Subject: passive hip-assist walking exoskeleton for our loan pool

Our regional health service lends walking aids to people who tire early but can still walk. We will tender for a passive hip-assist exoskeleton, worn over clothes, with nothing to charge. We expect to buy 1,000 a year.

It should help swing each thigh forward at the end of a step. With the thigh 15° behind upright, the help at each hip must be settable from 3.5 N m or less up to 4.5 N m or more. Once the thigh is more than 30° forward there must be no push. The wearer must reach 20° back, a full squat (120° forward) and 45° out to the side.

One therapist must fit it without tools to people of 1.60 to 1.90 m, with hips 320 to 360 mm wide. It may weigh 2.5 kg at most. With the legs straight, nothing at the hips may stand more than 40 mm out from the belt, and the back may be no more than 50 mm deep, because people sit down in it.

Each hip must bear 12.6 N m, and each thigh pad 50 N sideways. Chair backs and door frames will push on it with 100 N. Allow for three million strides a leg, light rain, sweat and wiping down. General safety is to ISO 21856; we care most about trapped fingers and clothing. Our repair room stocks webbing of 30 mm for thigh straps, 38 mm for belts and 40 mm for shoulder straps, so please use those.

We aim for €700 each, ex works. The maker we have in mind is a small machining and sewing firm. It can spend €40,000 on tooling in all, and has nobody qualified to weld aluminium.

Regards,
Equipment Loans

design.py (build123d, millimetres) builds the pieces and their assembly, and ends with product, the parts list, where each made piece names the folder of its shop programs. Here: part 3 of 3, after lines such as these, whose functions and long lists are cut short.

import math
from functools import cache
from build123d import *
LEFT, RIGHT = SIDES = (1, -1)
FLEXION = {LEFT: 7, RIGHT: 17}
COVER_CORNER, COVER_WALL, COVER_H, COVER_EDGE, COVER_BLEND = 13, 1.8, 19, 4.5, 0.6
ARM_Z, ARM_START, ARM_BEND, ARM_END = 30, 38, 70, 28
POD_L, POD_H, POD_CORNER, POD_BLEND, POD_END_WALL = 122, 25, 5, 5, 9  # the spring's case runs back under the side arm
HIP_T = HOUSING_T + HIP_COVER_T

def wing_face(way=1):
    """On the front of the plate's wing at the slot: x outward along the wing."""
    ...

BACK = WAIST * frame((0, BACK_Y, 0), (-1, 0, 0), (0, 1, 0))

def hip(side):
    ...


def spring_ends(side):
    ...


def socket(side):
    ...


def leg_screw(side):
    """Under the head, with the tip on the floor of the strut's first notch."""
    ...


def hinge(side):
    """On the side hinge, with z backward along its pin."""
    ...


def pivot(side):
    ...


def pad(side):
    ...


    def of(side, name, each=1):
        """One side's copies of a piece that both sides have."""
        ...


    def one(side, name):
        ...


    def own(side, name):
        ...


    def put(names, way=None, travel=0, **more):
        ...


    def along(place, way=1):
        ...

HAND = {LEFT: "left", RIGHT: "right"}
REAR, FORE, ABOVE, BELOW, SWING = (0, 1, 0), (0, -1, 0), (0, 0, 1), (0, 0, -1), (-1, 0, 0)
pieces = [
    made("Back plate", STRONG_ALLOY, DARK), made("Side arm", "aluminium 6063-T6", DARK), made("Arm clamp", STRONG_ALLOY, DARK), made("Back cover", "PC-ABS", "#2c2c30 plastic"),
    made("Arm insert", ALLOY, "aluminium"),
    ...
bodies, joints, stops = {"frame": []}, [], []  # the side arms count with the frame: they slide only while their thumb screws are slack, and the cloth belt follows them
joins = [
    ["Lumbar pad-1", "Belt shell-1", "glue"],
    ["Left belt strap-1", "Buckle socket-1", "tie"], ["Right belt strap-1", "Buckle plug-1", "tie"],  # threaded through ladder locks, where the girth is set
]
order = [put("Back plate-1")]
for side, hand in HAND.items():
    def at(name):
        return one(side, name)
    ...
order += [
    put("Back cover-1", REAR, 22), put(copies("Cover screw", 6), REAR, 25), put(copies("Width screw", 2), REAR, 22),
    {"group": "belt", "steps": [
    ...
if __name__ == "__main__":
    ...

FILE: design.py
    for side, hand in HAND.items():
        def at(name):
            return one(side, name)

        face, back, wing = along(pivot(side)), along(pivot(side), -1), pad(side) * wing_face(side)
        order += [
            {"group": f"{hand} plate", "steps": [put(at("Thigh plate")), put([at("Thigh catch"), at("Thigh latch")], along(wing), 10), put(of(side, "Catch screw", 2), along(wing, -1), 10)]},
            {"group": f"{hand} leg", "steps": [
                put(own(side, "strut")), put(at("Strut socket"), list(Plane(socket(side)).y_dir), 40), put(at("Socket cover"), along(socket(side), -1), 10),
                put(at("Leg screw"), along(leg_screw(side)), 12), put(at("Socket screw"), along(leg_screw(side), -1), 8),
                put(at("Pad knuckle"), back, 10), put(of(side, "Knuckle screw", 2), back, 16), put(f"@{hand} plate", back, 15), put(at("Pivot pin"), list(Plane(pivot(side)).x_dir * side), 40), put(at("Thigh pad"), back, 15)]},
            put(f"@{hand} leg", list(-Plane(socket(side)).y_dir), 20), put(at("Hinge pin"), along(hinge(side), -1), 45), put(at("Hinge clip"), list(Plane(hinge(side)).y_dir), 10),
            put(own(side, "thigh strap"), in_place="threaded"), put(at("Strap slider"), along=own(side, "thigh strap")), put(at("Pull tab"), in_place="threaded"),
        ]
    order += [put("Yoke-1", in_place="threaded")]  # its loop round the plate's top bar closes with hook-and-loop tape
    order += [step for side in SIDES for strap, fitting in (("yoke strap", "Adjuster"), ("shoulder strap", "Snap hook"))
              for step in (put(own(side, strap), in_place="threaded"), put(one(side, fitting), along=own(side, strap)))]

    def thighs(left, right):
        return {"left hip": left - FLEXION[LEFT], "right hip": right - FLEXION[RIGHT]}

    product = {
        "name": "Hip-assist walking exoskeleton",
        "yearly": 1000,
        "pieces": {name: entry for piece in pieces for name, entry in piece.items()},
        "bodies": bodies,
        "joins": joins,
        "joints": joints,
        "stops": stops,
        "followers": [{"joint": f"{hand} carriage", "between": [one(side, "Roller"), one(side, "Camshaft")], "toward": -1} for side, hand in HAND.items()],
        "springs": [{"copy": one(side, "Spring"), "from": [f"{hand} seat", list(spring_ends(side)[1].position)], "to": [f"{hand} carriage", list(spring_ends(side)[0].position)]} for side, hand in HAND.items()],
        "drives": [],  # unpowered: the wearer's legs and the springs move every axis
        "order": order,
        "show": [
            {"move": {"left knob": 720, "right knob": 720}, "seconds": 0.7},
            *[{"move": thighs(*stride), "seconds": 0.7} for stride in ((-20, 30), (30, -20)) * 2],
            {"move": thighs(90, 90), "seconds": 1.1},
            {"move": {**thighs(0, 0), "left side hinge": 22, "right side hinge": 22, "left pad tilt": -16, "right pad tilt": -16}, "seconds": 1.1},
            {"move": {f"{hand} {name}": 0 for hand in HAND.values() for name in ("knob", "hip", "side hinge", "pad tilt")}, "seconds": 0.7},
        ],
        "stands": False,
        "mounted": ["Belt shell-1", "Lumbar pad-1", "Left wing-1", "Right wing-1"],  # it is worn, and the wearer's waist holds these
        "spec": {
            "grams": 2000,
            "loads": [
                *[{"joint": f"{hand} hip", "newton_metres": 12.6} for hand in HAND.values()],
                *[{"joint": f"{hand} side hinge", "newton_metres": 14} for hand in HAND.values()],  # 50 N on the pad, against a stop
                {"on": "Back cover-1", "newtons": 100, "way": FORE, "at": list((BACK * Pos(0, ARM_Z, COVER_H)).position)},  # a chair's back
                {"on": "Left hip cover-1", "newtons": 100, "way": (-1, 0, 0), "at": list((hip(LEFT) * Pos(POD_L - POD_END_WALL, 0, HIP_T)).position)},  # a door frame
            ],
        },
    }
